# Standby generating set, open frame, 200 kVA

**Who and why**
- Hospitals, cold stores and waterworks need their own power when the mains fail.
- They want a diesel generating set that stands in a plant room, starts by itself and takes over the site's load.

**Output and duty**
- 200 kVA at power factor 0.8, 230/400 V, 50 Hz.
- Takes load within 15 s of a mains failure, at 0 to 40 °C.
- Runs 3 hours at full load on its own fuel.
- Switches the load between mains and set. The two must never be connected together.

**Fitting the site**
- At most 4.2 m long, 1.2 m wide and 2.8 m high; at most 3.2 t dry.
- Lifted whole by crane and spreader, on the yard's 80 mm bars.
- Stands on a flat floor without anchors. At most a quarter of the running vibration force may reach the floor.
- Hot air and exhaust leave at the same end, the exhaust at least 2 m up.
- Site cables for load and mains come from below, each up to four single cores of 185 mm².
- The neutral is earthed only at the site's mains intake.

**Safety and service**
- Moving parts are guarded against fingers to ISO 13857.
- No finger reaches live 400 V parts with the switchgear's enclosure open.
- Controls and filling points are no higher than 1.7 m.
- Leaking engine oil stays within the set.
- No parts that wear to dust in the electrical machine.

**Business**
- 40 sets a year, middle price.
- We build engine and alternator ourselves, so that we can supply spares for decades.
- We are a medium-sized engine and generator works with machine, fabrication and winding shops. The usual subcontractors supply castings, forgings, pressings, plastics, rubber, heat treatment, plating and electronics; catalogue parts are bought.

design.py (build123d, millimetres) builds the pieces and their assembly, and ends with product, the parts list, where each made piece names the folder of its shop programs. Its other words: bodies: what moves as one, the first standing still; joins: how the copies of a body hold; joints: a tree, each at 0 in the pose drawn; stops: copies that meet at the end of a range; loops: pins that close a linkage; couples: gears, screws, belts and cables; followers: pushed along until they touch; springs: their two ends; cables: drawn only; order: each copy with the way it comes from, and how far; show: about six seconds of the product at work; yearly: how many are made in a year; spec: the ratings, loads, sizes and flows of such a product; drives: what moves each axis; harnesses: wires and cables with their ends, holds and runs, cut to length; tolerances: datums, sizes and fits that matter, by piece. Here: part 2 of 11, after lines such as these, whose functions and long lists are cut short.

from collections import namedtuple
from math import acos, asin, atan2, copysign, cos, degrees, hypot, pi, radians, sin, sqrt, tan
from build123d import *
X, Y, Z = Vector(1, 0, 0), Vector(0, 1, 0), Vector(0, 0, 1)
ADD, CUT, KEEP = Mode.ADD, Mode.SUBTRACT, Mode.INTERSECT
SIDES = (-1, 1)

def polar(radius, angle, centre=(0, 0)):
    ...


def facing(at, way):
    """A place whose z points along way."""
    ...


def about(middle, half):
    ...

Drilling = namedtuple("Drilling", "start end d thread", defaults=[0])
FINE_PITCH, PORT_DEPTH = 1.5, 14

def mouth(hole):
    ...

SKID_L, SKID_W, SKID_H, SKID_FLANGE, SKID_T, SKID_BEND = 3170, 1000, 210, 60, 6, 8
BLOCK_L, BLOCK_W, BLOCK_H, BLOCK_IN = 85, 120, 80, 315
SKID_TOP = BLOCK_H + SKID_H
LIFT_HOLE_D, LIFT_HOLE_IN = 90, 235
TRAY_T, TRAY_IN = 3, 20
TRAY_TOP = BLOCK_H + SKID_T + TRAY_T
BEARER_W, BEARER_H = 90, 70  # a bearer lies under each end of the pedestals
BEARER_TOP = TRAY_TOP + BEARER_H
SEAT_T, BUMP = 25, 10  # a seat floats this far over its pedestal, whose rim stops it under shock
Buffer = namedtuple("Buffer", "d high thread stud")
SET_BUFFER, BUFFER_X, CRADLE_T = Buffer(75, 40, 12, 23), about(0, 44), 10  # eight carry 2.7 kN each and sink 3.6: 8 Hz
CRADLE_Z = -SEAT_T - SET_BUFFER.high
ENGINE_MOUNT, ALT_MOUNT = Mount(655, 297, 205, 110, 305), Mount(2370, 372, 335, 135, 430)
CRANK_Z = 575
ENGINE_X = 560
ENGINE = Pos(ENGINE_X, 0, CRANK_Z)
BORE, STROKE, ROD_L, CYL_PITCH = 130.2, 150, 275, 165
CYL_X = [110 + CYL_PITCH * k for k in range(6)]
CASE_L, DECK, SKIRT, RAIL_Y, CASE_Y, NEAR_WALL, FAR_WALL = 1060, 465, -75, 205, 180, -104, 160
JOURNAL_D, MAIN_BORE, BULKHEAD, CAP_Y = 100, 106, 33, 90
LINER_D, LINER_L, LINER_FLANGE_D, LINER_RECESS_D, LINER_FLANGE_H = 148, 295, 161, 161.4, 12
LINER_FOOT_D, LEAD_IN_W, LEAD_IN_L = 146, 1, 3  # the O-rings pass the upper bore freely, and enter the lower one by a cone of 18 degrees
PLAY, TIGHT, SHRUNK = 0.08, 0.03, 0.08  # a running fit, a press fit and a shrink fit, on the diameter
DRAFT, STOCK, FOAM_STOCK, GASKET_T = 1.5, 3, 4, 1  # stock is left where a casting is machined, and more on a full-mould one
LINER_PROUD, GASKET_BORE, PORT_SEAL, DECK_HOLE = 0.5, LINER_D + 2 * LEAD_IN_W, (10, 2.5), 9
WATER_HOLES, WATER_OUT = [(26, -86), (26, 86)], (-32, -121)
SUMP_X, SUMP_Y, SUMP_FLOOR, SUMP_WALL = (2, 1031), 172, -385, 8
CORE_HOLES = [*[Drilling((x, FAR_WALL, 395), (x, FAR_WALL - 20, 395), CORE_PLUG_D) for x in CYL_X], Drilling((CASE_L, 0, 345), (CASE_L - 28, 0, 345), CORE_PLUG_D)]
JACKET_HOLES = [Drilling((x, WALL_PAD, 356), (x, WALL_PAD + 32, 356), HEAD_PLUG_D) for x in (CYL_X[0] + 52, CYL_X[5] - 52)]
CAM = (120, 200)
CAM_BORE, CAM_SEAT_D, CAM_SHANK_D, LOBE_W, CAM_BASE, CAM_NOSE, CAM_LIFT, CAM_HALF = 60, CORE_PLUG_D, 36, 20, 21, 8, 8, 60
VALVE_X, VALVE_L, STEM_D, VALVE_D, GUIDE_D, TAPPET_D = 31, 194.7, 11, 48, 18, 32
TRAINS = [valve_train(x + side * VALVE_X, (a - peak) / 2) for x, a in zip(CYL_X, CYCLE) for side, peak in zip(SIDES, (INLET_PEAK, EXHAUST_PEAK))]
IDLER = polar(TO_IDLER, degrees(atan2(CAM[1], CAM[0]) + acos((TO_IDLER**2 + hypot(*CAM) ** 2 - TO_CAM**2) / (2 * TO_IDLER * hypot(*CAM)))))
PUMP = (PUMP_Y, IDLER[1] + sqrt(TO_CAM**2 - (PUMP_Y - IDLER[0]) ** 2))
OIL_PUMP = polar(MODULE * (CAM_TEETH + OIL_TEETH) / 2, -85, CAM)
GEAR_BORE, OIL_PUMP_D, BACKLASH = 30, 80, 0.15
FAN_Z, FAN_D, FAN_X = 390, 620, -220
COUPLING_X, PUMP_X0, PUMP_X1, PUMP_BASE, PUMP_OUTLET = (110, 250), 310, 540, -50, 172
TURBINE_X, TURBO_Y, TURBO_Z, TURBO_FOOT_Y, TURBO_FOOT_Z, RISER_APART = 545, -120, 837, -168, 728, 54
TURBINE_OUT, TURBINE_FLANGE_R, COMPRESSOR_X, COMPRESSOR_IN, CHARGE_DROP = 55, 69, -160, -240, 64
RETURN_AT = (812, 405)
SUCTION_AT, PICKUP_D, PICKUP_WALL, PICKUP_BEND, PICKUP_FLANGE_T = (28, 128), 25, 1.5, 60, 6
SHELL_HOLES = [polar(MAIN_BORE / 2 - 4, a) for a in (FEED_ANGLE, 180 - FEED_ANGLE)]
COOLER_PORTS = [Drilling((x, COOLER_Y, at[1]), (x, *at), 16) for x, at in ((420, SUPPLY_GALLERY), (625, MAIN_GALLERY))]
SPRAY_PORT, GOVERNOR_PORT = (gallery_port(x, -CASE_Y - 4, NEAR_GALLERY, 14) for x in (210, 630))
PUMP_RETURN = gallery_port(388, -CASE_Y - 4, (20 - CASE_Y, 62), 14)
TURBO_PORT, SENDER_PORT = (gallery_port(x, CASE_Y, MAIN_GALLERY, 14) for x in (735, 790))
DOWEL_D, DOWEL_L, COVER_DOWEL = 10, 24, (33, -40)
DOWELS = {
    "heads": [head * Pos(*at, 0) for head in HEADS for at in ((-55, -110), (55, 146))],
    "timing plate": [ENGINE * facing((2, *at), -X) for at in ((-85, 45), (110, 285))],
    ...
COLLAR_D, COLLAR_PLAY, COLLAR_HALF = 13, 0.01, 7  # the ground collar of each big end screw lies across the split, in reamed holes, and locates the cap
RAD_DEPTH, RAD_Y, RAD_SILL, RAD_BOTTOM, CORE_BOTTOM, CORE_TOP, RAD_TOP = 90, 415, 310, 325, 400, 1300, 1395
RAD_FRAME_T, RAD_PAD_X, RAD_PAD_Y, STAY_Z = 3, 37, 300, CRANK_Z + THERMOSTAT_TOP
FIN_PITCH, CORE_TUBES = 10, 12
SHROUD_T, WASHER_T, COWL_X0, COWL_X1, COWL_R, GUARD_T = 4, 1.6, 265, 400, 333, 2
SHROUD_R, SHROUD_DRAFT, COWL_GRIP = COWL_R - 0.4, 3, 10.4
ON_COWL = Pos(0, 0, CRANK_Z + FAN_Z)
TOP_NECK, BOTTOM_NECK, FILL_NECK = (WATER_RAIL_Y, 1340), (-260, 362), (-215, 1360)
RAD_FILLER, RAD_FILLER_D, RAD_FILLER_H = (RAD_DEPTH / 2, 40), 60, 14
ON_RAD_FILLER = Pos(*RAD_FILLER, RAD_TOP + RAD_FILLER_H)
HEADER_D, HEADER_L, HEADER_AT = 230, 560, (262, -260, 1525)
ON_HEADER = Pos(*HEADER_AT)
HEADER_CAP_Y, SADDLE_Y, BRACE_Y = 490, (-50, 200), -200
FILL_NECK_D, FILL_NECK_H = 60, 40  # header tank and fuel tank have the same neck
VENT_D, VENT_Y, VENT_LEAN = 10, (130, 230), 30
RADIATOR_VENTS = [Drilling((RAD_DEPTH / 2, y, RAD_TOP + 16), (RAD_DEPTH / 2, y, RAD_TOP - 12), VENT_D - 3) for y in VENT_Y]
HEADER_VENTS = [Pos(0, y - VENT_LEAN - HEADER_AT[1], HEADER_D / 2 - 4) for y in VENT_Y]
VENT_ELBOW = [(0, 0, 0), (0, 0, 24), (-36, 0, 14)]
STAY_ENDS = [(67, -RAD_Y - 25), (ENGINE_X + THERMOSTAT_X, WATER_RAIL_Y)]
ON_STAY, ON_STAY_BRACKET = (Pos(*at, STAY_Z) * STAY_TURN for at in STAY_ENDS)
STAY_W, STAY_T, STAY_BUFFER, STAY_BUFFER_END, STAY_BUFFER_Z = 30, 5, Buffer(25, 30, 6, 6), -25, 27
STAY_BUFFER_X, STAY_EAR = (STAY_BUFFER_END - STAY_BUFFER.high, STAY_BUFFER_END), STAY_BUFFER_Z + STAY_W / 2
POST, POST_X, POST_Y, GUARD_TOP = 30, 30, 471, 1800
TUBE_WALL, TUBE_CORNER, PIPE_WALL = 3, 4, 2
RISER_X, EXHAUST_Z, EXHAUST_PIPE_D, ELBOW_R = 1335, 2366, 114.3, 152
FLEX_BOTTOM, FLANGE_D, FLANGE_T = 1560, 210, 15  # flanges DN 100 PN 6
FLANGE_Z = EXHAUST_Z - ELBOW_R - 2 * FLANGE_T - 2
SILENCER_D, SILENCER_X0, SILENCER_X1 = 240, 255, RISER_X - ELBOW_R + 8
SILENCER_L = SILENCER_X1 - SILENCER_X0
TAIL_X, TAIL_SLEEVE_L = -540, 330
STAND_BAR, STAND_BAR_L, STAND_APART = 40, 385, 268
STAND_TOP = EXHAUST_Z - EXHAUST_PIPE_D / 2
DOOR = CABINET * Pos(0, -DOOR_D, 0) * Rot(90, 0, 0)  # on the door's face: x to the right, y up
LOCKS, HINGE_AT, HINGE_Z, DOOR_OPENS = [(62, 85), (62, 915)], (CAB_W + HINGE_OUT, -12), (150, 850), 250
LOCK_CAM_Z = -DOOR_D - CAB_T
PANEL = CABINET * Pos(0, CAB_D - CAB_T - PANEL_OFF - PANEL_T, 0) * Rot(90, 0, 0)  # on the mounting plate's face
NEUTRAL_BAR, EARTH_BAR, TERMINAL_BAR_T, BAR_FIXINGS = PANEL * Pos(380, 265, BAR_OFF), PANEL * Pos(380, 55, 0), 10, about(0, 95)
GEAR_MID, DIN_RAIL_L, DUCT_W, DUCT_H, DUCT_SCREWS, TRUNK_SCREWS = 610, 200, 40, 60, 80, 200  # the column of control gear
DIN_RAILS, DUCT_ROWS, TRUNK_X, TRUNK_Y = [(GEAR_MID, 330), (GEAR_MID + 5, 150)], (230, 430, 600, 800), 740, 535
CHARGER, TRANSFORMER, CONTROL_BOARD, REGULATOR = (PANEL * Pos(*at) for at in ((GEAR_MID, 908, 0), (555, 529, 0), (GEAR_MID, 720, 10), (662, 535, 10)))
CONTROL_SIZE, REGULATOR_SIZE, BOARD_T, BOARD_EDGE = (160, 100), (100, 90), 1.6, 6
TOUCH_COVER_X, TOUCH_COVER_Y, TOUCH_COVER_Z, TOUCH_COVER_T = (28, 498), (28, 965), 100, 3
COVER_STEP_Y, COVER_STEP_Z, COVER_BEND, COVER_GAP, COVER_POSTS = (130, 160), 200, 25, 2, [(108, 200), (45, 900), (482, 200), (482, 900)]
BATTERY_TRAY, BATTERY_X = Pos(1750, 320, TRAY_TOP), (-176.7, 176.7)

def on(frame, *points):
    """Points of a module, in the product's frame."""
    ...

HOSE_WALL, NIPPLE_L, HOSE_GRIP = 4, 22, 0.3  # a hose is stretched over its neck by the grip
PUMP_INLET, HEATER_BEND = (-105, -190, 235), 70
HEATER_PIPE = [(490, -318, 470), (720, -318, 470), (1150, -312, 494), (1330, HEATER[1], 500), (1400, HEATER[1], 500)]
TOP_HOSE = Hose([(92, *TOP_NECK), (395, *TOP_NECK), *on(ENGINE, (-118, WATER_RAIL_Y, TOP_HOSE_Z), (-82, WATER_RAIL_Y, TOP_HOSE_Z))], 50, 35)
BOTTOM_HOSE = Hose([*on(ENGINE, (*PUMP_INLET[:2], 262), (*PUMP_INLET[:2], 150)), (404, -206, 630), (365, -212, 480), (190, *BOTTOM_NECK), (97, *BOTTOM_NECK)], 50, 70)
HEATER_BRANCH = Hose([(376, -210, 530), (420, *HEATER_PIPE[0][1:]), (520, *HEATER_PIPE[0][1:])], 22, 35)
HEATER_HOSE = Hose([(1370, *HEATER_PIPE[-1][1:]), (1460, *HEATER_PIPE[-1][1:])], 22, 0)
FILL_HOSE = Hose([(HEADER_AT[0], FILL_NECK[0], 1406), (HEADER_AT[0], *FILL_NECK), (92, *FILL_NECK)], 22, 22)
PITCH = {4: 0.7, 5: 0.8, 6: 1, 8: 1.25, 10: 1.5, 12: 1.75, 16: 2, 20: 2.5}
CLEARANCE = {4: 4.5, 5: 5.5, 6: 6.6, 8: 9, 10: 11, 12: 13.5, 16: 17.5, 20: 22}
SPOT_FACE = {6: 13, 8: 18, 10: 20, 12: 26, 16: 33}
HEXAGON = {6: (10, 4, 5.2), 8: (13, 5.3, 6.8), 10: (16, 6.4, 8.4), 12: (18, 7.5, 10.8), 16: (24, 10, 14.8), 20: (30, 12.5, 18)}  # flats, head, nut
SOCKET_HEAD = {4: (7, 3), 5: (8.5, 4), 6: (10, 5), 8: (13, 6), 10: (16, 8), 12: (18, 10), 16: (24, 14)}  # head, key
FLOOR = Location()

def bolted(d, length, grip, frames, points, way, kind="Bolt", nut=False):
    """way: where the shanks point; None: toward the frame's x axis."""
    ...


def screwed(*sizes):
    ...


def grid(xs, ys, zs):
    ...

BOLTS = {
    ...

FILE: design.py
    **{name: screwed(4, 8, BOARD_T, frame, grid(*[about(0, side / 2 - BOARD_EDGE) for side in size], [BOARD_T]), -Z)
       for name, frame, size in (("control board", CONTROL_BOARD, CONTROL_SIZE), ("regulator", REGULATOR, REGULATOR_SIZE))},
    "touch cover": screwed(6, 16, TOUCH_COVER_T, PANEL, [(*at, TOUCH_COVER_Z + TOUCH_COVER_T) for at in COVER_POSTS], -Z),
    "neutral bar": bolted(8, 20, TERMINAL_BAR_T, NEUTRAL_BAR, grid(BAR_FIXINGS, [0], [TERMINAL_BAR_T]), -Z),
    "earth bar": bolted(8, 16, TERMINAL_BAR_T, EARTH_BAR, grid(BAR_FIXINGS, [0], [TERMINAL_BAR_T]), -Z),
    "rails": screwed(5, 8, 1, [PANEL * Pos(*p) for p in DIN_RAILS], grid(about(0, DIN_RAIL_L / 2 - 12.5), [0], [1]), -Z),
    "lock cams": bolted(6, 10, 3, [DOOR * Pos(*p) for p in LOCKS], [(0, 0, LOCK_CAM_Z - 3)], Z),
    "battery clamp": bolted(8, 16, 5, BATTERY_TRAY, grid(about(0, 2 * BATTERY_X[1] + 8), [0], [198]), -Z),
}


# ---- Features. Each works on the part that is being built. Outlines are (u, v) or (u, v, corner radius):
# y, z across "X"; x, z across "Y"; x, y across "Z".
def rounded(points, radii, closed):
    """A wire through the points, with its corners rounded."""
    points, edges, marks = [Vector(*p) for p in points], [], []
    for k, (p, r) in enumerate(zip(points, radii)):
        if not r or not closed and k in (0, len(points) - 1):
            marks.append((p, None, p))
            continue
        a, b = (points[k - 1] - p).normalized(), (points[(k + 1) % len(points)] - p).normalized()
        half = acos(a.dot(b)) / 2
        marks.append((p + a * (r / tan(half)), p + (a + b).normalized() * (r / sin(half) - r), p + b * (r / tan(half))))
    for k, (start, middle, end) in enumerate(marks):
        if middle is not None:
            edges.append(Edge.make_three_point_arc(start, middle, end))
        following = marks[(k + 1) % len(marks)][0]
        if (closed or k < len(marks) - 1) and (following - end).length > 1e-6:
            edges.append(Edge.make_line(end, following))
    return Wire(edges)


def outline(points):
    return Face(rounded([p[:2] for p in points], [p[2] if len(p) > 2 else 0 for p in points], True))


def rectangle(us, vs, r=0):
    return [(us[0], vs[0], r), (us[1], vs[0], r), (us[1], vs[1], r), (us[0], vs[1], r)]


def inset(points, by, closed=True):
    """The line that runs beside the given one, on its left."""
    spots, out = [Vector(*p[:2]) for p in points], []
    for k, p in enumerate(spots):
        a, b = (p - spots[k - 1]).normalized(), (spots[(k + 1) % len(spots)] - p).normalized()
        if not closed:
            a, b = (b if k == 0 else a), (a if k == len(spots) - 1 else b)
        q = p + Z.cross(a + b) * (by / (1 + a.dot(b)))
        r = points[k][2] if len(points[k]) > 2 else 0
        out.append((q.X, q.Y, r and max(r - by if a.cross(b).Z > 0 else r + by, 0)))
    return out


def folded(points, t, r):
    """Section of a sheet that lies on the left of the line through the points, bent to the inside radius r."""
    line = [points[0]]
    for a, p, b in zip(points, points[1:], points[2:]):
        left = (p[0] - a[0]) * (b[1] - p[1]) > (p[1] - a[1]) * (b[0] - p[0])
        line.append((*p, r + t if left else r))
    line.append(points[-1])
    return line + inset(line, t, closed=False)[::-1]


def station(axis, at):
    return {"X": Plane.YZ.offset(at), "Y": Plane.XZ.offset(-at), "Z": Plane.XY.offset(at)}[axis]


def prism(axis, span, *sections, mode=ADD):
    """Outlines or faces, extruded along an axis."""
    faces = [station(axis, span[0]) * (s if isinstance(s, Face) else outline(s)) for s in sections]
    extrude(faces, span[1] - span[0], dir={"X": X, "Y": Y, "Z": Z}[axis], mode=mode)


def block(xs, ys, zs, r=0, axis="Z", mode=ADD):
    """A block, with the edges along one axis rounded."""
    span, us, vs = {"X": (xs, ys, zs), "Y": (ys, xs, zs), "Z": (zs, xs, ys)}[axis]
    prism(axis, span, rectangle(us, vs, r), mode=mode)


def disc(d, at=(0, 0), bore=0):
    return Pos(*at) * Face(Wire.make_circle(d / 2), [Wire.make_circle(bore / 2)] if bore else [])


def boss(axis, span, d, *centres, bore=0, mode=ADD):
    """Cylinders or tubes along an axis."""
    prism(axis, span, *[disc(d, c, bore) for c in centres or [(0, 0)]], mode=mode)


def drill(axis, span, d, *centres):
    boss(axis, span, d, *centres, mode=CUT)


def pins(places, span, d, mode=ADD):
    """Cylinders along the z of each place."""
    with Locations(*[p * Pos(0, 0, (span[0] + span[1]) / 2) for p in places]):
        Cylinder(d / 2, span[1] - span[0], mode=mode)


def turned(axis, profile, at=(0, 0, 0), mode=ADD, place=FLOOR):
    """A profile of (along, radius), revolved about an axis through a point."""
    along, out = {"X": (X, -Z), "Y": (Y, -Z), "Z": (Z, Y)}[axis]
    revolve(place * (Plane(at, along, along.cross(out)) * outline(profile)), Axis(at, along).located(place), mode=mode)


def stepped(start, *steps):
    """Profile of a shaft from (diameter, where that step ends)."""
    profile = [(start, 0)]
    for d, end in steps:
        profile += [(profile[-1][0], d / 2), (end, d / 2)]
    return profile + [(steps[-1][1], 0)]


def bored(profile, d):
    """A shaft's profile, with a hole along it."""
    return [(along, max(r, d / 2), *corner) for along, r, *corner in profile]


def eased(profile, by=0.5):
    """A profile with its square outside edges chamfered."""
    spots, out = [Vector(*p[:2]) for p in profile], []
    hand = sum(a.cross(b).Z for a, b in zip(spots, spots[1:] + spots[:1]))
    for k, p in enumerate(spots):
        a, b = p - spots[k - 1], spots[(k + 1) % len(spots)] - p
        square = p.Y and len(profile[k]) == 2 and a.cross(b).Z * hand > 0 and abs(a.dot(b)) < 1e-6 and min(a.length, b.length) > 2 * by
        out += [tuple(p - a.normalized() * by)[:2], tuple(p + b.normalized() * by)[:2]] if square else [profile[k]]
    return out


def drafted(axis, span, parting, section, mode=ADD, draft=DRAFT):
    """An outline on the parting, drawn with draft to both ends of the span."""
    with BuildPart(mode=Mode.PRIVATE) as shape:
        for end in span:
            if end != parting:
                half = extrude(section if isinstance(section, Face) else outline(section), abs(end - parting), dir=Z, taper=draft, mode=Mode.PRIVATE)
                add(half if end > parting else half.mirror(Plane.XY))
    add(station(axis, parting) * (shape.part.mirror(Plane.XY) if axis == "Y" else shape.part), mode=mode)


def room(xs, ys, zs, r):
    """The core of a hollow, with all its edges rounded."""
    with BuildPart(mode=Mode.PRIVATE) as shape:
        block(xs, ys, zs)
        fillet(shape.edges(), r)
    add(shape.part)


def blend(part, r, where=lambda at: True):
    """Rounds the inside corners of a casting or forging: all, or those whose middle lies where it says."""
    def hollow(edge):
        at = edge @ 0.5
        normals = [face.normal_at(at) for face in part.faces() if edge in face.edges()]
        apart = normals[0] - normals[-1]
        return apart.length > 0.35 and part.is_inside(at + apart.normalized() * 0.2)

    fillet([edge for edge in part.edges() if where(edge @ 0.5) and hollow(edge)], r)


def depth_of(hole):
    return (Vector(hole.end) - Vector(hole.start)).length


def drilled(*holes, mode=CUT):
    sizes = [(hole, d, depth) for hole in holes for d, depth in ((hole.d, depth_of(hole)), (hole.thread, PORT_DEPTH)) if d]
    add([mouth(hole) * Pos(0, 0, -depth) * Solid.make_cylinder(d / 2, depth) for hole, d, depth in sizes], mode=mode)


def dowel_holes(name, own, pressed, count=None):
    """Reamed to size in the piece that keeps the dowels, and a slip fit in the other."""
    ends = (2, -DOWEL_L / 2) if pressed else (0, DOWEL_L / 2 + 3)
    return [Drilling(*on(own.inverse() * place, *[(0, 0, z) for z in ends]), DOWEL_D + TIGHT * (not pressed)) for place in DOWELS[name][:count]]


def nipples(d, *holes):
    """Tails for hoses, round these passages."""
    pins([mouth(hole) for hole in holes], (-NIPPLE_L, 0), d)
    drilled(*holes)


def pipe(points, d, bend, bore=0, mode=ADD):
    """bend: the radius of all bends, or one for each point."""
    way = rounded(points, bend if isinstance(bend, tuple) else [bend] * len(points), False)
    start, following = Vector(*points[0]), Vector(*points[1])
    sweep(Plane(start, z_dir=following - start) * disc(d, bore=bore), way, mode=mode)


def from_first(points):
    return [Vector(*p) - Vector(*points[0]) for p in points]


def hexagon(flats, at=(0, 0)):
    return [polar(flats / sqrt(3), 60 * k, at) for k in range(6)]


def spun(points, angle):
    """An outline, turned about its origin."""
    return [(*polar(hypot(*p[:2]), degrees(atan2(p[1], p[0])) + angle), *p[2:]) for p in points]


def around(points, count, start=0):
    return [spun(points, start + 360 * k / count) for k in range(count)]


def sector(radii, angles):
    inner, outer = ([polar(r, a) for a in (angles[0], sum(angles) / 2, angles[1])] for r in radii)
    return Face(Wire([Edge.make_three_point_arc(*outer), Edge.make_line(outer[2], inner[2]), Edge.make_three_point_arc(*inner[::-1]), Edge.make_line(inner[0], outer[0])]))


def dome(foot, zs, lean, crown, mode=ADD):
    """A drafted body with a rounded top."""
    with BuildPart(mode=Mode.PRIVATE) as shape:
        extrude(station("Z", zs[0]) * outline(foot), zs[1] - zs[0], taper=lean)
        fillet(shape.edges().group_by(Axis.Z)[-1], crown)
    add(shape.part, mode=mode)


def hood(xs, ys, zs, corner, lean, crown, mode=ADD):
    dome(rectangle(xs, ys, corner), zs, lean, crown, mode)


def teeth(module, count):
    """An involute wheel of 20 degrees, with its first tooth on the first axis."""
    pitch = module * count / 2
    base, root, tip = pitch * cos(radians(20)), pitch - 1.25 * module, pitch + module
    involute = lambda r: tan(acos(base / r)) - acos(base / r)
    half = lambda r: degrees((pi * module / 2 - BACKLASH) / (2 * pitch) + involute(pitch) - involute(max(r, base)))
    flank, edges = (max(base, root), pitch, tip), []
    for k in range(count):
        rise, fall = ([polar(r, 360 * k / count + side * half(r)) for r in (root, *flank)] for side in SIDES)
        edges += [Edge.make_three_point_arc(*rise[1:]), Edge.make_three_point_arc(rise[3], polar(tip, 360 * k / count), fall[3]), Edge.make_three_point_arc(*fall[:0:-1])]
        edges.append(Edge.make_line(fall[0], polar(root, 360 * (k + 1) / count - half(root))))
        if base > root:
            edges += [Edge.make_line(*rise[:2]), Edge.make_line(fall[1], fall[0])]
    return Face(Wire(edges))


Key = namedtuple("Key", "w h length")  # DIN 6885 A
SMALL_KEY, NOSE_KEY, HUB_KEY = Key(8, 7, 20), Key(18, 11, 90), Key(28, 16, 125)


def key_plan(key, x):
    return rectangle(about(x, key.length / 2), about(0, key.w / 2), key.w / 2)


def key_seat(key, x, d):
    """A key's pocket on top of a shaft along x."""
    prism("Z", (d / 2 - 0.6 * key.h, d / 2 + 1), key_plan(key, x), mode=CUT)


def keyway_top(key, d):
    return d / 2 + 0.4 * key.h + 0.2


def keyed_bore(key, span, d, turn=0):
    drill("X", span, d)
    prism("X", span, spun(rectangle(about(0, key.w / 2), (0, keyway_top(key, d))), turn), mode=CUT)


def key_place(key, x, d):
    return Pos(x, 0, d / 2 - 0.6 * key.h)


def seats(joint, own=None):
    """The seats of a bolted joint: in its own frame, or all of them as seen from the frame own."""
    b = BOLTS[joint]
    return b.seats if own is None else [own.inverse() * frame * seat for frame in b.frames for seat in b.seats]


def clear(joint, own=None):
    b = BOLTS[joint]
    pins(seats(joint, own), (-b.grip - 0.5, 0.5), CLEARANCE[b.d], CUT)


def tap_holes(joint, own=None):
    b = BOLTS[joint]
    return [Drilling(*on(seat, (0, 0, 0.5 - b.grip), (0, 0, -b.length - 3 * PITCH[b.d])), b.d) for seat in seats(joint, own)]


def tap(joint, own=None):
    drilled(*tap_holes(joint, own))


def spot_face(joint, own=None):
    """Flats for the bolts' heads on a cast face."""
    pins(seats(joint, own), (0, 2 * STOCK), SPOT_FACE[BOLTS[joint].d], CUT)


def thread(d, pitch, start, end, male=False):
    return {"male": male, "d": d, "pitch": pitch, "from": list(start), "to": list(end)}


def tapped(joint, own=None):
    """The threads of a bought unit that a joint's bolts go into."""
    b = BOLTS[joint]
    return [thread(b.d, PITCH[b.d], *on(seat, (0, 0, -b.grip), (0, 0, -b.length - 2 * PITCH[b.d]))) for seat in seats(joint, own)]


# ---- Standard parts
def make_bolt(d, length):
    flats, head, _ = HEXAGON[d]
    with BuildPart() as p:
        prism("Z", (0, head), hexagon(flats))
        boss("Z", (-length, 0), d)
    return p.part


def make_screw(d, length):
    head, key = SOCKET_HEAD[d]
    with BuildPart() as p:
        turned("Z", stepped(-length, (d, 0), (head, d)))
        prism("Z", (0.45 * d, d), hexagon(key), mode=CUT)
    return p.part


def make_fitted_screw(joint):
    with BuildPart() as p:
        add(make_screw(joint.d, joint.length))
        boss("Z", about(-joint.grip, COLLAR_HALF), COLLAR_D - COLLAR_PLAY)
    return p.part


def make_nut(d, flats=None, height=None):
    with BuildPart() as p:
        prism("Z", (0, height or HEXAGON[d][2]), hexagon(flats or HEXAGON[d][0]))
        drill("Z", (0, 2 * d), d)
    return p.part


def make_key(key):
    with BuildPart() as p:
        prism("Z", (0, key.h), key_plan(key, 0))
    return p.part


def make_ring(d, bore, length, axis="X"):
    """Bushes, seals, washers, bearing rings and lengths of tube."""
    with BuildPart() as p:
        boss(axis, (0, length), d, bore=bore)
    return p.part


def make_sleeve(d, bore, length, axis="X", lead=0.5):
    """A turned ring with chamfered edges."""
    with BuildPart() as p:
        turned(axis, eased(bored(stepped(0, (d, length)), bore), lead))
    return p.part


def make_collar(d, bore, length, lead):
    """A parted ring with a lead-in on top."""
    with BuildPart() as p:
        turned("Z", [(0, bore / 2), (0, d / 2), (length - lead, d / 2), (length, d / 2 - lead), (length, bore / 2)])
    return p.part


Bearing = namedtuple("Bearing", "bore d width split")


def ball_row(bearing, mode):
    boss("Z", about(bearing.width / 2, bearing.width / 6), bearing.split + 3, bore=bearing.split - 1, mode=mode)


def make_outer_ring(bearing, grooved=False):
    d, split, width, edge = bearing.d / 2, bearing.split / 2, bearing.width, 0.3
    with BuildPart() as p:
        turned("Z", [(0, split), (0, d - edge), (edge, d), (width - edge, d), (width, d - edge), (width, split)])
        if grooved:
            ball_row(bearing, CUT)
    return p.part


def make_inner_ring(bearing, grooved=False):
    with BuildPart() as p:
        add(make_ring(bearing.split, bearing.bore, bearing.width, "Z"))
        if grooved:
            ball_row(bearing, ADD)
    return p.part


def make_dowel(d, length):  # ISO 2338
    with BuildPart() as p:
        turned("Z", eased(stepped(0, (d, length)), d / 10))
    return p.part


def make_o_ring(bore, cord):
    with BuildPart() as p:
        Torus((bore + cord) / 2, cord / 2)
    return p.part


def make_core_plug(d):  # DIN 443
    with BuildPart() as p:
        turned("Z", folded([(-8, 0), (-8, d / 2), (0, d / 2)][::-1], 1.2, 0.8))
    return p.part


def make_socket_plug(d, length, key):
    """Gallery plugs and set screws."""
    with BuildPart() as p:
        boss("Z", (-length, 0), d)
        prism("Z", (-length / 2, 0), hexagon(key), mode=CUT)
    return p.part


STUD_L, STUB_L = 10, 36


def make_hose_stub(size):
    with BuildPart() as p:
        turned("Z", stepped(-STUD_L, (size, 8), (size - 3, STUB_L - 5), (size - 1.5, STUB_L)))
        prism("Z", (0, 8), hexagon(size + 5))
        drill("Z", (-STUD_L, STUB_L), size - 7)
    return p.part


def make_sender(d, length, probe):
    with BuildPart() as p:
        turned("Z", eased(stepped(-STUD_L - probe, (8, -STUD_L), (14, 12), (d, length)), 1))
        prism("Z", (0, 10), hexagon(19))
        prism("Z", (length, length + 9), *[rectangle(about(0, 3.15), about(y, 0.4)) for y in about(0, 5)])  # blades 6.3: gauge and warning contact
    return p.part


def make_split_ring(d, bore, width, gap=30, axis="X"):
    """Circlips and piston rings."""
    with BuildPart() as p:
        prism(axis, (0, width), sector((bore / 2, d / 2), (gap / 2, 360 - gap / 2)))
    return p.part


def make_hose(hose):
    with BuildPart() as p:
        pipe(from_first(hose.way), hose.bore + 2 * HOSE_WALL, hose.bend, hose.bore - 2 * HOSE_GRIP)
    return p.part


def make_hose_clip(bore):
    r = bore / 2 + HOSE_WALL
    with BuildPart() as p:
        boss("Z", about(0, 6), 2 * r + 1.6, bore=2 * r)
        boss("X", about(0, 7), 7, (r + 3.8, 0))
    return p.part


def make_square_tube(size, length):
    with BuildPart() as p:
        block(about(0, size / 2), about(0, size / 2), (0, length), TUBE_CORNER)
        block(about(0, size / 2 - TUBE_WALL), about(0, size / 2 - TUBE_WALL), (0, length), TUBE_CORNER - TUBE_WALL, mode=CUT)
    return p.part


# ---- Skid
SKID_SECTION = folded([(SKID_FLANGE, SKID_H), (0, SKID_H), (0, 0), (SKID_FLANGE, 0)], SKID_T, SKID_BEND)
SILL_T, RIM_T, POST_HOLE, BOSS_HOLE = 10, 5, 18, 16
SKID_SIDES = [Pos(SKID_L / 2, 0, BLOCK_H) * Rot(0, 0, turn) * Pos(0, -SKID_W / 2, 0) for turn in (0, 180)]
SKID_FRONT, SKID_REAR = Pos(0, 0, BLOCK_H), Pos(SKID_L, 0, BLOCK_H) * Rot(0, 0, 180)


def make_floor_block():
    with BuildPart() as p:
        block(about(0, BLOCK_L / 2), about(0, BLOCK_W / 2), (0, BLOCK_H))
    return p.part


def make_skid_side():
    with BuildPart() as p:
        prism("X", about(0, SKID_L / 2), SKID_SECTION)
        drill("Y", (0, SKID_T), LIFT_HOLE_D, *[(x, SKID_H / 2) for x in about(0, SKID_L / 2 - LIFT_HOLE_IN)])
    return p.part


def make_skid_end():
    with BuildPart() as p:
        prism("Y", about(0, SKID_W / 2 - SKID_FLANGE), SKID_SECTION)
        clear("radiator mounts", SKID_FRONT)
    return p.part


def make_skid_cap():
    with BuildPart() as p:
        prism("X", about(0, SKID_T / 2), [(SKID_T, SKID_T, SKID_BEND), (SKID_FLANGE, SKID_T), (SKID_FLANGE, SKID_H - SKID_T), (SKID_T, SKID_H - SKID_T, SKID_BEND)])
    return p.part


def make_drip_tray():
    with BuildPart() as p:
        block(about(0, SKID_L / 2 - TRAY_IN), about(0, SKID_W / 2 - TRAY_IN), (0, TRAY_T))
    return p.part


BEARERS = [Pos(x, 0, TRAY_TOP) for mount in (ENGINE_MOUNT, ALT_MOUNT) for x in about(mount.x, (mount.length - BEARER_W) / 2 + 20)]


def make_bearer():
    half, web = BEARER_W / 2, SKID_W / 2 - SKID_T
    with BuildPart() as p:
        prism("Y", about(0, web), folded([(half, 0), (half, BEARER_H), (-half, BEARER_H), (-half, 0)], SKID_T, SKID_BEND))
        prism("X", about(0, half), *[[(s * web, 0), (s * web, SKID_BEND), (s * (web - SKID_BEND), 0)] for s in SIDES], mode=CUT)  # clear of the side members' bends
    return p.part


PEDESTAL_T, PEDESTAL_BEND = 8, 10
BUFFERS = [frame * Pos(x, 0, CRADLE_Z) for joint in ("engine mounts", "alternator mounts") for frame in BOLTS[joint].frames for x in BUFFER_X]
BUFFER_THREADS = [Drilling((x, 0, 0), (x, 0, -SEAT_T), SET_BUFFER.thread) for x in BUFFER_X]


def make_pedestal(mount):
    x, y = mount.length / 2 - 3, mount.width / 2 - 3
    with BuildPart() as p:
        prism("Z", (0, mount.top - BUMP - SEAT_T - BEARER_TOP), folded([(-x, y), (-x, -y), (x, -y), (x, y)], PEDESTAL_T, PEDESTAL_BEND))
    return p.part


def make_seat(mount, joint):
    with BuildPart() as p:
        block(about(0, mount.length / 2), about(0, mount.width / 2), (-SEAT_T, 0), 5)
        tap(joint)
        drilled(*BUFFER_THREADS)
    return p.part


def make_cradle(mount):
    """The floor in a pedestal, on which its two buffers stand."""
    x, y, span = mount.length / 2 - 3 - PEDESTAL_T, mount.width / 2 - 3, (CRADLE_Z - CRADLE_T, CRADLE_Z)
    with BuildPart() as p:
        prism("Z", span, [(-x, PEDESTAL_T - y, PEDESTAL_BEND), (x, PEDESTAL_T - y, PEDESTAL_BEND), (x, y), (-x, y)])
        drill("Z", span, CLEARANCE[SET_BUFFER.thread], *[(at, 0) for at in BUFFER_X])
    return p.part


def make_set_buffer():
    d, high, size, stud = SET_BUFFER
    with BuildPart() as p:
        turned("Z", stepped(-stud, (size, 0), (d, high), (size, high + stud)))
    return p.part


def make_battery_tray():
    with BuildPart() as p:
        prism("X", about(0, 380), folded([(-90.75, 35), (-90.75, 0), (90.75, 0), (90.75, 35)], 3, 3))
    return p.part


def make_guard_post():
    return make_square_tube(POST, GUARD_TOP - POST - SKID_TOP)


def make_guard_bar():
    return make_square_tube(POST, 2 * POST_Y + POST)


def make_battery_post():
    with BuildPart() as p:
        boss("Z", (-190, 0), 16)
        drill("Z", (-POST_HOLE, 0), BOLTS["battery clamp"].d)
    return p.part


POST_AT, POST_D = (136, 60, 168), (17.9, 19.5)


def make_battery():
    with BuildPart() as p:
        block(about(0, 176.5), about(0, 87.5), (0, 190), 4, "X")
        prism("Z", (POST_AT[2], 190), *[rectangle(about(s * 143, 37), (30, 90)) for s in SIDES], mode=CUT)
        for side, d in zip(SIDES, POST_D):  # battery posts - and +
            post_cone(d, (side * POST_AT[0], *POST_AT[1:]))
    return p.part


def make_battery_clamp():
    with BuildPart() as p:
        block(about(0, 375), about(0, 15), (193, 198))
        clear("battery clamp")
    return p.part


# ---- Radiator
TANK_SPAN, TANK_Y = (6, RAD_DEPTH - 6), RAD_Y - RAD_FRAME_T
RADIATOR_CLEAT = [(310, 1320), (408, 1320), (408, 1338), (310, 1386)]  # a corner plate before each shoulder of the top tank


def make_radiator_core():
    high, tubes = CORE_TOP - CORE_BOTTOM, [68 * (k - (CORE_TUBES - 1) / 2) for k in range(CORE_TUBES)]
    with BuildPart() as p:
        prism("X", about(0, 35), *[rectangle(about(0, 400), (max(z - 2, 0), min(z + 2, high))) for z in range(0, high + 1, FIN_PITCH)])
        prism("Z", (0, high), *[rectangle(about(0, 24), about(y, 7)) for y in tubes])
        prism("Z", (0, high), *[rectangle(about(0, 22), about(y, 5)) for y in tubes], mode=CUT)
    return p.part


def hose_neck(at, d):
    boss("X", (TANK_SPAN[1], 122), d, at)
    drill("X", (TANK_SPAN[1] - 5, 122), d - 4, at)


def make_radiator_top_tank():
    with BuildPart() as p:
        prism("X", TANK_SPAN, [(-TANK_Y, CORE_TOP), (TANK_Y, CORE_TOP), (TANK_Y, 1326), (335, RAD_TOP, 30), (-335, RAD_TOP, 30), (-TANK_Y, 1326)])
        fillet([e for e in p.edges() if e.center().Z > 1340 and abs(e.center().X - RAD_DEPTH / 2) > 30], 10)
        prism("X", (9, RAD_DEPTH - 9), [(-388, CORE_TOP), (388, CORE_TOP), (388, 1330), (322, RAD_TOP - 8), (-322, RAD_TOP - 8), (-388, 1330)], mode=CUT)
        pins(seats("header tank"), (-24, -7), 18)
        prism("X", (TANK_SPAN[0] - 2, TANK_SPAN[0]), *[[(side * y, z) for y, z in RADIATOR_CLEAT] for side in SIDES])
        hose_neck(TOP_NECK, TOP_HOSE.bore)
        hose_neck(FILL_NECK, FILL_HOSE.bore)
        nipples(VENT_D, *RADIATOR_VENTS)
        pins([ON_RAD_FILLER], (-RAD_FILLER_H - 2, 0), RAD_FILLER_D)
        pins([ON_RAD_FILLER], (-RAD_FILLER_H - 10, 0), RAD_FILLER_D - 8, CUT)
        tap("radiator sides", FLOOR)
        tap("header tank")
    return p.part


def make_radiator_bottom_tank():
    with BuildPart() as p:
        prism("Y", about(0, TANK_Y), [(TANK_SPAN[0], RAD_BOTTOM, 12), (TANK_SPAN[1], RAD_BOTTOM, 8), (TANK_SPAN[1], CORE_BOTTOM), (TANK_SPAN[0], CORE_BOTTOM)])
        block((9, RAD_DEPTH - 9), about(0, 388), (RAD_BOTTOM + 8, CORE_BOTTOM), mode=CUT)
        hose_neck(BOTTOM_NECK, BOTTOM_HOSE.bore)
        tap("radiator sides", FLOOR)
    return p.part


def make_radiator_side():
    half, lip = RAD_DEPTH / 2, 26 - RAD_Y
    with BuildPart() as p:
        prism("Z", (RAD_SILL + SILL_T, STAY_Z), folded([(-half, lip), (-half, -RAD_Y), (half, -RAD_Y), (half, lip)], RAD_FRAME_T, 3))
        clear("radiator sides")
        for frame in BOLTS["radiator sides"].frames:  # both lips are tapped, so that one piece serves either side
            tap("shroud", frame)
    return p.part


def make_radiator_sill():
    with BuildPart() as p:
        block((0, RAD_DEPTH), about(0, RAD_Y), (0, SILL_T))
        drilled(*SILL_THREADS)
    return p.part


def make_radiator_gusset():
    with BuildPart() as p:
        prism("X", about(0, 1.5), [(8, 150), (165, 0), (215, 0), (8, 200)])
    return p.part


RADIATOR_BUFFER = Buffer(50, RAD_SILL - SKID_TOP, 10, SILL_T)
SILL_THREADS = [Drilling((RAD_PAD_X, y, 0), (RAD_PAD_X, y, SILL_T), RADIATOR_BUFFER.thread) for y in about(0, RAD_PAD_Y)]


def make_radiator_pad():
    d, high, size, stud = RADIATOR_BUFFER
    with BuildPart() as p:
        turned("Z", stepped(0, (d, high), (size, high + stud)))
        drill("Z", (0, stud + 2), size)
    return p.part


STAY_SPAN = from_first(STAY_ENDS)[1]


def make_radiator_stay():
    ear = STAY_SPAN.length + STAY_BUFFER_X[0]
    with BuildPart() as p:
        prism("Y", about(0, STAY_W / 2), folded([(-STAY_W / 2, 0), (ear, 0), (ear, STAY_EAR)], STAY_T, STAY_T))
        fillet(p.edges().filter_by(Axis.Z).group_by(Axis.X)[0], 12)
        drill("Z", (0, STAY_T), CLEARANCE[10])
        clear("stay ear", ON_STAY)
    return p.part


def make_stay_lug():
    """One is welded to the radiator frame, the other bolted to the thermostat cover."""
    with BuildPart() as p:
        prism("Y", about(0, STAY_W / 2), folded([(STAY_BUFFER_END, STAY_EAR), (STAY_BUFFER_END, 0), (STAY_W / 2, 0)], STAY_T, STAY_T))
        drill("Z", (0, STAY_T), CLEARANCE[10])
        clear("stay bracket")
    return p.part


STAY_BUFFER_NUTS = [Drilling((0, 0, z), (0, 0, z + side * STAY_BUFFER.stud), STAY_BUFFER.thread) for z, side in ((0, 1), (STAY_BUFFER.high, -1))]


def make_stay_buffer():
    with BuildPart() as p:
        boss("Z", (0, STAY_BUFFER.high), STAY_BUFFER.d)
        drilled(*STAY_BUFFER_NUTS)
    return p.part


SHROUD_Z, SHROUD_END = (CORE_BOTTOM - CRANK_Z - FAN_Z, CORE_TOP - CRANK_Z - FAN_Z), COWL_X0 + 32


def funnel(wall, start, end, mode=ADD):
    """From the matrix's square to the fan's circle, this far inside the shroud's skin, which is steepest below."""
    corners, wide = [a + side * 22 for a in (225, 315, 405, 495) for side in SIDES], RAD_DEPTH + SHROUD_T - wall

    def square(x, more=0):
        y, low, high = RAD_Y - 30 - 0.9 * wall + more, SHROUD_Z[0] + 12 + 1.2 * wall - 2 * more, SHROUD_Z[1] + 3 - wall + more
        return station("X", x) * outline([(-y, low, 30), (y, low, 30), (y, high, 30 - 0.9 * wall), (-y, high, 30 - 0.9 * wall)]).outer_wire()

    def throat(x, back=0):
        rim = lambda a: (x - back * (0.32 - min(sin(radians(a)), 0) / 4), *polar(SHROUD_R - wall - (x - COWL_X0) * tan(radians(SHROUD_DRAFT)), a))
        return Wire([Edge.make_three_point_arc(rim(a), rim((a + b) / 2), rim(b)) for a, b in zip(corners, [*corners[1:], corners[0] + 360])])

    foot = [square(start, 4 + wall / 2)] if start < wide else []
    add(Solid.make_loft([*foot, square(wide, 3 + wall / 2), square(wide + 3 + 0.6 * wall), throat(COWL_X0, wall), throat(end)], ruled=True), mode=mode)


def make_fan_shroud():
    with BuildPart() as p:
        block((RAD_DEPTH, RAD_DEPTH + SHROUD_T), about(0, RAD_Y - 3), (SHROUD_Z[0] - 4, SHROUD_Z[1] + 8))
        funnel(0, RAD_DEPTH, SHROUD_END)
        funnel(SHROUD_T, RAD_DEPTH, SHROUD_END, CUT)
        clear("shroud", ON_COWL)
        clear("cowl")
    return p.part


def make_cowl_hoop(end, inside, t):
    with BuildPart() as p:
        boss("X", (COWL_X0 + 2, end), 2 * (inside + t), bore=2 * inside)
        clear("cowl")
    return p.part


def make_fan_cowl():
    return make_cowl_hoop(COWL_X1, COWL_R, 2)


def make_cowl_band():
    return make_cowl_hoop(COWL_X0 + 32, COWL_R + 2, 3)


def make_cowl_rim():
    with BuildPart() as p:
        boss("X", (COWL_X1 - RIM_T, COWL_X1), 2 * COWL_R, bore=2 * COWL_R - 36)
        tap("fan guard", ON_COWL)
    return p.part

GUARD_SLOT, GUARD_PITCH, GUARD_SPLIT, BELT_GUARD_W = 8, 11, 0.5, 86  # ISO 13857: a slot of 8 keeps fingers 20 from the blades, which are 35 away
GUARD_X = (COWL_X1, COWL_X1 + GUARD_T)
GUARD_HUB_D, BELT_WALL_T, HOOD_END, HOOD_FLOOR, HOOD_ROOF = 128, 1.5, 454.5, 222, 495  # hub and blade tips both keep 24 for the engine's travel on its buffers
# The walls round the belts, about the crank's axis. On the near side they form a hood over the fan pulley and the water pump's inlet
BELT_WALLS = {-1: [(-GUARD_SPLIT, HOOD_ROOF), (-70, HOOD_ROOF), (-135, 430), (-190, 430), (-238, 382), (-238, HOOD_FLOOR), (-144, HOOD_FLOOR), (-158, -100), (-100, -165), (-GUARD_SPLIT, -165)],
              1: [(GUARD_SPLIT, -165), (110, -165), (424, 55), (424, 208), (228, 240), (228, 430), (160, HOOD_ROOF), (GUARD_SPLIT, HOOD_ROOF)]}
# A back is folded down from each roof, behind the fan pulley
GUARD_BACKS = {-1: [(-GUARD_SPLIT, 480), (-66, 480), (-80, 480), (-131, 429), (-131, 418), (-GUARD_SPLIT, 418)],
               1: [(GUARD_SPLIT, 480), (156, 480), (170, 480), (224, 426), (224, 275), (GUARD_SPLIT, 275)]}


def belt_wall(side):
    return [(y, z - FAN_Z) for y, z in BELT_WALLS[side]]


def make_fan_guard(side):
    """A slotted half disc, with an apron before the lower pulleys."""
    wall, middle = inset(belt_wall(side), -4, closed=False), 90 - 90 * side
    with BuildPart() as p:
        boss("X", GUARD_X, 2 * COWL_R)
        prism("X", GUARD_X, [*(wall[-4:] if side < 0 else wall), (0, 0)])
        block(GUARD_X, sorted((side * GUARD_SPLIT, side * SKID_W)), about(0, SKID_W), mode=KEEP)
        drill("X", GUARD_X, GUARD_HUB_D)
        prism("X", GUARD_X, *[sector((r, r + GUARD_SLOT), about(middle + a, 27.5)) for r in range(71, 305, GUARD_PITCH) for a in (-58, 0, 58)], mode=CUT)
        clear("fan guard")
    return p.part


def make_belt_guard(side):
    back = [(y, z - FAN_Z) for y, z in GUARD_BACKS[side]]
    (y0, root), (y1, _), roof, rear = *back[:2], HOOD_ROOF - FAN_Z, HOOD_END + 4
    step = (HOOD_FLOOR - FAN_Z if side < 0 else back[-1][1]) - 12
    with BuildPart() as p:
        prism("X", (GUARD_X[1], GUARD_X[1] + BELT_GUARD_W), folded(belt_wall(side), BELT_WALL_T, 2))
        block((HOOD_END, ENGINE_X), about(0, COWL_R), (step, COWL_R), mode=CUT)
        prism("Y", sorted((y0, y1)), folded([(rear, root), (rear, roof), (HOOD_END, roof)], BELT_WALL_T, 2))
        prism("X", (rear - BELT_WALL_T, rear), (outline(back) - disc(120)).face())  # round the water pump's nose
        if side < 0:  # the hose passes the hood's floor
            block((ENGINE_X + PUMP_INLET[0] - 37, ENGINE_X), about(PUMP_INLET[1], 37), about(HOOD_FLOOR - FAN_Z, 3), 36, mode=CUT)
    return p.part


def make_header_shell():
    with BuildPart() as p:
        boss("Y", (0, HEADER_L), HEADER_D, bore=HEADER_D - 4)
        drill("Z", (-HEADER_D, 0), FILL_HOSE.bore, (0, FILL_NECK[0] - HEADER_AT[1]))
        for reach in (HEADER_D / 2 - 6.5, HEADER_D / 2 + 1):  # the neck's hole is cut flat, so its edge stands square to the sheet
            with BuildSketch(Plane(HEADER_RAY).offset(reach)):
                Ellipse(reach * tan(radians(15.5)), FILL_NECK_D / 2)
        loft(mode=CUT)
        pins(HEADER_VENTS, (0, 10), VENT_D, CUT)
    return p.part


HEADER_RAY = Pos(0, HEADER_CAP_Y, 0) * Rot(0, 35, 0)
HEADER_NECK = HEADER_RAY * Pos(0, 0, HEADER_D / 2 - 8)
HEADER_ENDS = [ON_HEADER, ON_HEADER * Pos(0, HEADER_L, 0) * Rot(180, 0, 0)]
HEADER_PLUG, SOCKET_HOLE = facing((0, 16, -65), -Y), 17


def header_dish(rim=0):
    r = HEADER_D / 2 - 2
    return folded([(18, 0), (18, 82), (30, r), (rim, r)], 2, 4)


def make_header_end():
    with BuildPart() as p:
        turned("Y", header_dish())
        pins([HEADER_PLUG], (-5, 5), SOCKET_HOLE, CUT)
    return p.part


def make_screw_plug():
    with BuildPart() as p:
        turned("Z", stepped(-10, (16, 0), (21, 3)))
        prism("Z", (3, 9), hexagon(17))
    return p.part


def make_plug_socket():
    return make_collar(30, 16, 10, 1)


def make_cap(neck, d, crown):
    with BuildPart() as p:
        turned("Z", [(0, 0), (0, neck / 2), (-12, neck / 2), (-12, d / 2), (crown, d / 2, crown), (crown, 0)])
    return p.part


def make_header_outlet():
    return make_ring(FILL_HOSE.bore, 18, 28, "Z")


def make_vent_elbow():
    with BuildPart() as p:
        pipe(VENT_ELBOW, VENT_D, 13, VENT_D - 3)
    return p.part


def make_header_foot():
    with BuildPart() as p:
        block((TANK_SPAN[1], RAD_DEPTH), (SADDLE_Y[0] - 15, SADDLE_Y[1] + 15), (1345, 1385))
        clear("header tank")
    return p.part


def make_header_saddle():
    foot = RAD_DEPTH - HEADER_AT[0]
    with BuildPart() as p:
        prism("Y", about(0, 3), [(foot, -175), (-70, -175, 30), (-20, -100), (-70, -75), (-92, -145, 12), (foot, -145)])
        drill("Y", about(0, 3), HEADER_D)
    return p.part


def make_header_brace():
    foot = STAY_Z + 5 - HEADER_AT[2]
    with BuildPart() as p:
        prism("Y", about(0, 3), [(45, -95), (118, foot), (190, foot), (190, foot + 12), (148, foot + 12), (80, -70)])
        drill("Y", about(0, 3), HEADER_D)
    return p.part


def make_bottom_hose():
    start = Vector(*BOTTOM_HOSE.way[0])
    with BuildPart() as p:
        for wall, mode in ((HOSE_WALL, ADD), (-HOSE_GRIP, CUT)):
            for leg in (BOTTOM_HOSE, HEATER_BRANCH):
                pipe([Vector(*q) - start for q in leg.way], leg.bore + 2 * wall, leg.bend, mode=mode)
    return p.part


def make_heater_pipe():
    with BuildPart() as p:
        pipe(from_first(HEATER_PIPE), HEATER_HOSE.bore, HEATER_BEND, HEATER_HOSE.bore - 2 * PIPE_WALL)
    return p.part


# ---- Exhaust
ELBOW_OUT, ELBOW_UP, ELBOW_D, ELBOW_BORE = RISER_X - ENGINE_X - TURBINE_X, FLEX_BOTTOM + 20 - CRANK_Z - TURBO_Z, 95, 82


def elbow_casting():
    with BuildPart() as p:
        pipe([(TURBINE_OUT, 0, 0), (ELBOW_OUT, 0, 0), (ELBOW_OUT, 0, ELBOW_UP)], ELBOW_D, 125)
        turned("X", [(TURBINE_OUT - 5, 0), (TURBINE_OUT - 5, 35), (TURBINE_OUT - 2, TURBINE_FLANGE_R), (TURBINE_OUT + 12, TURBINE_FLANGE_R), (TURBINE_OUT + 18, 0)])
        turned("Z", [(0, 0), (0, ELBOW_D / 2), (1.3, 0)], (ELBOW_OUT, 0, ELBOW_UP))
        blend(p.part, 3)
    return p.part


def elbow_core():
    with BuildPart() as p:
        pipe([(TURBINE_OUT - 2 * STOCK, 0, 0), (ELBOW_OUT, 0, 0), (ELBOW_OUT, 0, ELBOW_UP + 2)], ELBOW_BORE, 125)
    return p.part


def make_exhaust_elbow():
    with BuildPart() as p:
        add(elbow_casting())
        add(elbow_core(), mode=CUT)
        drill("X", (0, TURBINE_OUT), 150)
        boss("X", (TURBINE_OUT + 10, TURBINE_OUT + 16), 150, bore=ELBOW_D + 3, mode=CUT)
        clear("exhaust elbow")
    return p.part


def make_exhaust_flex():
    length, fold = FLANGE_Z - FLEX_BOTTOM, 12
    folds = [(z + step, r) for z in range(24, length - 24, fold) for step, r in ((0, 56), (fold / 2, 60))]
    with BuildPart() as p:
        turned("Z", [(0, 47.5), (0, 56), *folds, (length - 24, 57), (length, 57), (length, 53), (22, 53), (22, 47.5)])
    return p.part


def make_exhaust_flange(t):
    with BuildPart() as p:
        boss("Z", (0, t), FLANGE_D, bore=106)
        clear("exhaust flanges")
    return p.part


def make_silencer_elbow():
    with BuildPart() as p:
        pipe([(0, 0, -ELBOW_R), (0, 0, 0), (-ELBOW_R, 0, 0)], EXHAUST_PIPE_D, ELBOW_R, EXHAUST_PIPE_D - 7.2)
    return p.part


def make_silencer_core():
    length = SILENCER_L - 22
    with BuildPart() as p:
        boss("X", (0, length), 112, bore=109)
        for x in range(50, length - 100, 105):
            prism("X", (x, x + 80), *around(rectangle((50, 60), about(0, 4)), 10, 18), mode=CUT)
    return p.part


def make_silencer_shell():
    return make_ring(SILENCER_D, SILENCER_D - 4, SILENCER_L)


def make_silencer_end():
    return make_ring(SILENCER_D - 4, 106, 3)


TAIL_PIPE_L = SILENCER_X0 + 8 - (TAIL_X + TAIL_SLEEVE_L - 40)
U_BOLT_Y, U_BOLT_DROP = about(0, EXHAUST_PIPE_D / 2 + 3), 110


def make_stand_bar():
    half = STAND_BAR / 2
    with BuildPart() as p:
        block(about(0, half), about(0, STAND_BAR_L / 2), about(0, half), TUBE_CORNER, "Y")
        block(about(0, half - TUBE_WALL), about(0, STAND_BAR_L / 2), about(0, half - TUBE_WALL), TUBE_CORNER - TUBE_WALL, "Y", CUT)
        drill("Z", about(0, half), CLEARANCE[6], *[(0, y) for y in U_BOLT_Y])
    return p.part


def make_tail_pipe():
    return make_ring(EXHAUST_PIPE_D, EXHAUST_PIPE_D - 7.2, TAIL_PIPE_L)


def make_tail_sleeve():
    return make_ring(EXHAUST_PIPE_D + 4, EXHAUST_PIPE_D, TAIL_SLEEVE_L)


def make_stand_leg():
    return make_square_tube(POST, STAND_TOP - STAND_BAR - GUARD_TOP)


def make_u_bolt():
    near, far = U_BOLT_Y
    with BuildPart() as p:
        pipe([(0, near, -U_BOLT_DROP), (0, near, far), (0, far, far), (0, far, -U_BOLT_DROP)], 6, far)
    return p.part


STRUT_FOOT = (RISER_X, -465, SKID_TOP)
STRUT_SPAN = Vector(RISER_X, TURBO_Y - FLANGE_D / 2 + 17, FLANGE_Z) - Vector(STRUT_FOOT)
STRUT_LEAN = degrees(atan2(STRUT_SPAN.Y, STRUT_SPAN.Z))


def make_exhaust_strut():
    mitre, length = POST * tan(radians(STRUT_LEAN)), STRUT_SPAN.length
    with BuildPart() as p:
        add(Pos(0, 0, -POST) * make_square_tube(POST, length + 2 * POST))
        prism("X", about(0, POST), [(-POST, -mitre), (POST, mitre), (POST, length + mitre), (-POST, length - mitre)], mode=KEEP)
    return p.part


# ---- Engine: block and crank drive
BORES = [(x, 0) for x in CYL_X]
MAINS = BOLTS["main caps"].frames
UPSIDE_DOWN = Rot(180, 0, 0)
HALVES = (FLOOR, UPSIDE_DOWN)  # a bearing's upper and lower shell
CAM_FEED_ANGLE = degrees(atan2(SHELL_HOLES[0][1] - CAM[1], SHELL_HOLES[0][0] - CAM[0]))
SUMP_PLUG = facing((380, 18 - SUMP_Y, SUMP_FLOOR + 45), -Y)


TANG_X, TANG_H, THRUST_FLANGE = 9, 5, 1.4


def tang_notch(x, bore, side):
    """Plan of the notch for a shell's lug: above the joint face (1) or below it (-1)."""
    return rectangle(about(x + TANG_X, 3), about(side * (bore / 2 - 1), 3), 1.6)


def notch(x, bore, side):
    prism("Z", about(side * TANG_H / 2, TANG_H / 2), tang_notch(x, bore, side), mode=CUT)


SUMP_RAIL_TOP, SHELF_TOP, JACKET_Z = SKIRT + 20, PUMP[1] + PUMP_BASE, (228, DECK - 52)
BLOCK_PORTS = [SPRAY_PORT, GOVERNOR_PORT, PUMP_RETURN, TURBO_PORT, SENDER_PORT]
BLOCK_HOLES = [*[Drilling((x + u, v, DECK), (x + u, v, JACKET_Z[1] - 14), DECK_HOLE) for x in CYL_X for u, v in WATER_HOLES],  # coolant to the heads
               Drilling((*SUCTION_AT, SKIRT), (*SUCTION_AT, OIL_PUMP[1]), PICKUP_D - 2 * PICKUP_WALL),
               Drilling((RETURN_AT[0], NEAR_WALL - 52, RETURN_AT[1]), (RETURN_AT[0], -78, RETURN_AT[1]), 14), *COOLER_PORTS,
               Drilling((0, *IDLER), (COLLAR_HALF, *IDLER), CLEARANCE[12])]
OIL_RETURNS = [Drilling((x, CAM[0], DECK), (x, *CAM), 14) for x in CYL_X]  # from the push rod chambers
LEAD_INS = [(LINER_D, DECK - LINER_FLANGE_H), (LINER_FOOT_D, JACKET_Z[0] - STOCK)]  # each liner bore, and the height of its mouth
BLOCK_BORES = [*[Drilling((*at, DECK), (*at, z), d) for d, z in ((LINER_FOOT_D, 140), (LINER_D, LEAD_INS[1][1])) for at in BORES], *CORE_HOLES,
               *[Drilling((0, *at), (depth, *at), d) for at, d, depth in (((0, 0), MAIN_BORE, CASE_L + 5), (OIL_PUMP, OIL_PUMP_D, 50), ((0, FAN_Z), 40, 34), (CAM, CAM_SEAT_D, CASE_L + 5))]]
BLOCK_SEATS = [*[Drilling((*at, DECK), (*at, DECK - LINER_FLANGE_H), LINER_RECESS_D) for at in BORES], *[Drilling((t.x, CAM[0], DECK), (t.x, *CAM), TAPPET_D) for t in TRAINS], *JACKET_HOLES]
CORE_PLUGS = [*CORE_HOLES, Drilling((CASE_L, *CAM), (0, *CAM), CAM_SEAT_D)]
BLOCK_DOWELS = [hole for name in ("heads", "timing plate", "flywheel housing") for hole in dowel_holes(name, ENGINE, True)]
BLOCK_JOINTS = ("engine feet", "main caps", "heads", "sump", "timing plate", "oil pump", "idler", "injection pump", "coupling guard", "stop solenoid", "flywheel housing", "water pump",
                "dynamo", "air cleaner", "oil cooler", "oil pickup", "pickup stay", "hand pump", "heater", "front eye", "rear eye", "block saddles", "rear saddles", "line clamp", "suction clamp")


def thread_bosses(*joints):
    return [Drilling(*on(seat, (0, 0, -BOLTS[j].grip - 2), (0, 0, -BOLTS[j].length - 8)), 2.2 * BOLTS[j].d) for j in joints for seat in seats(j, ENGINE)]


BAY_HALF, BULKHEAD_STOCK, SWEEP_R = (CYL_PITCH - BULKHEAD) / 2, 4, 156
CRANK_SWEEP = [(-SWEEP_R, SKIRT - 5), (SWEEP_R, SKIRT - 5), (SWEEP_R, SWEEP_R, 150), (-SWEEP_R, SWEEP_R, 150)]  # the bulkheads' sides are milled over this
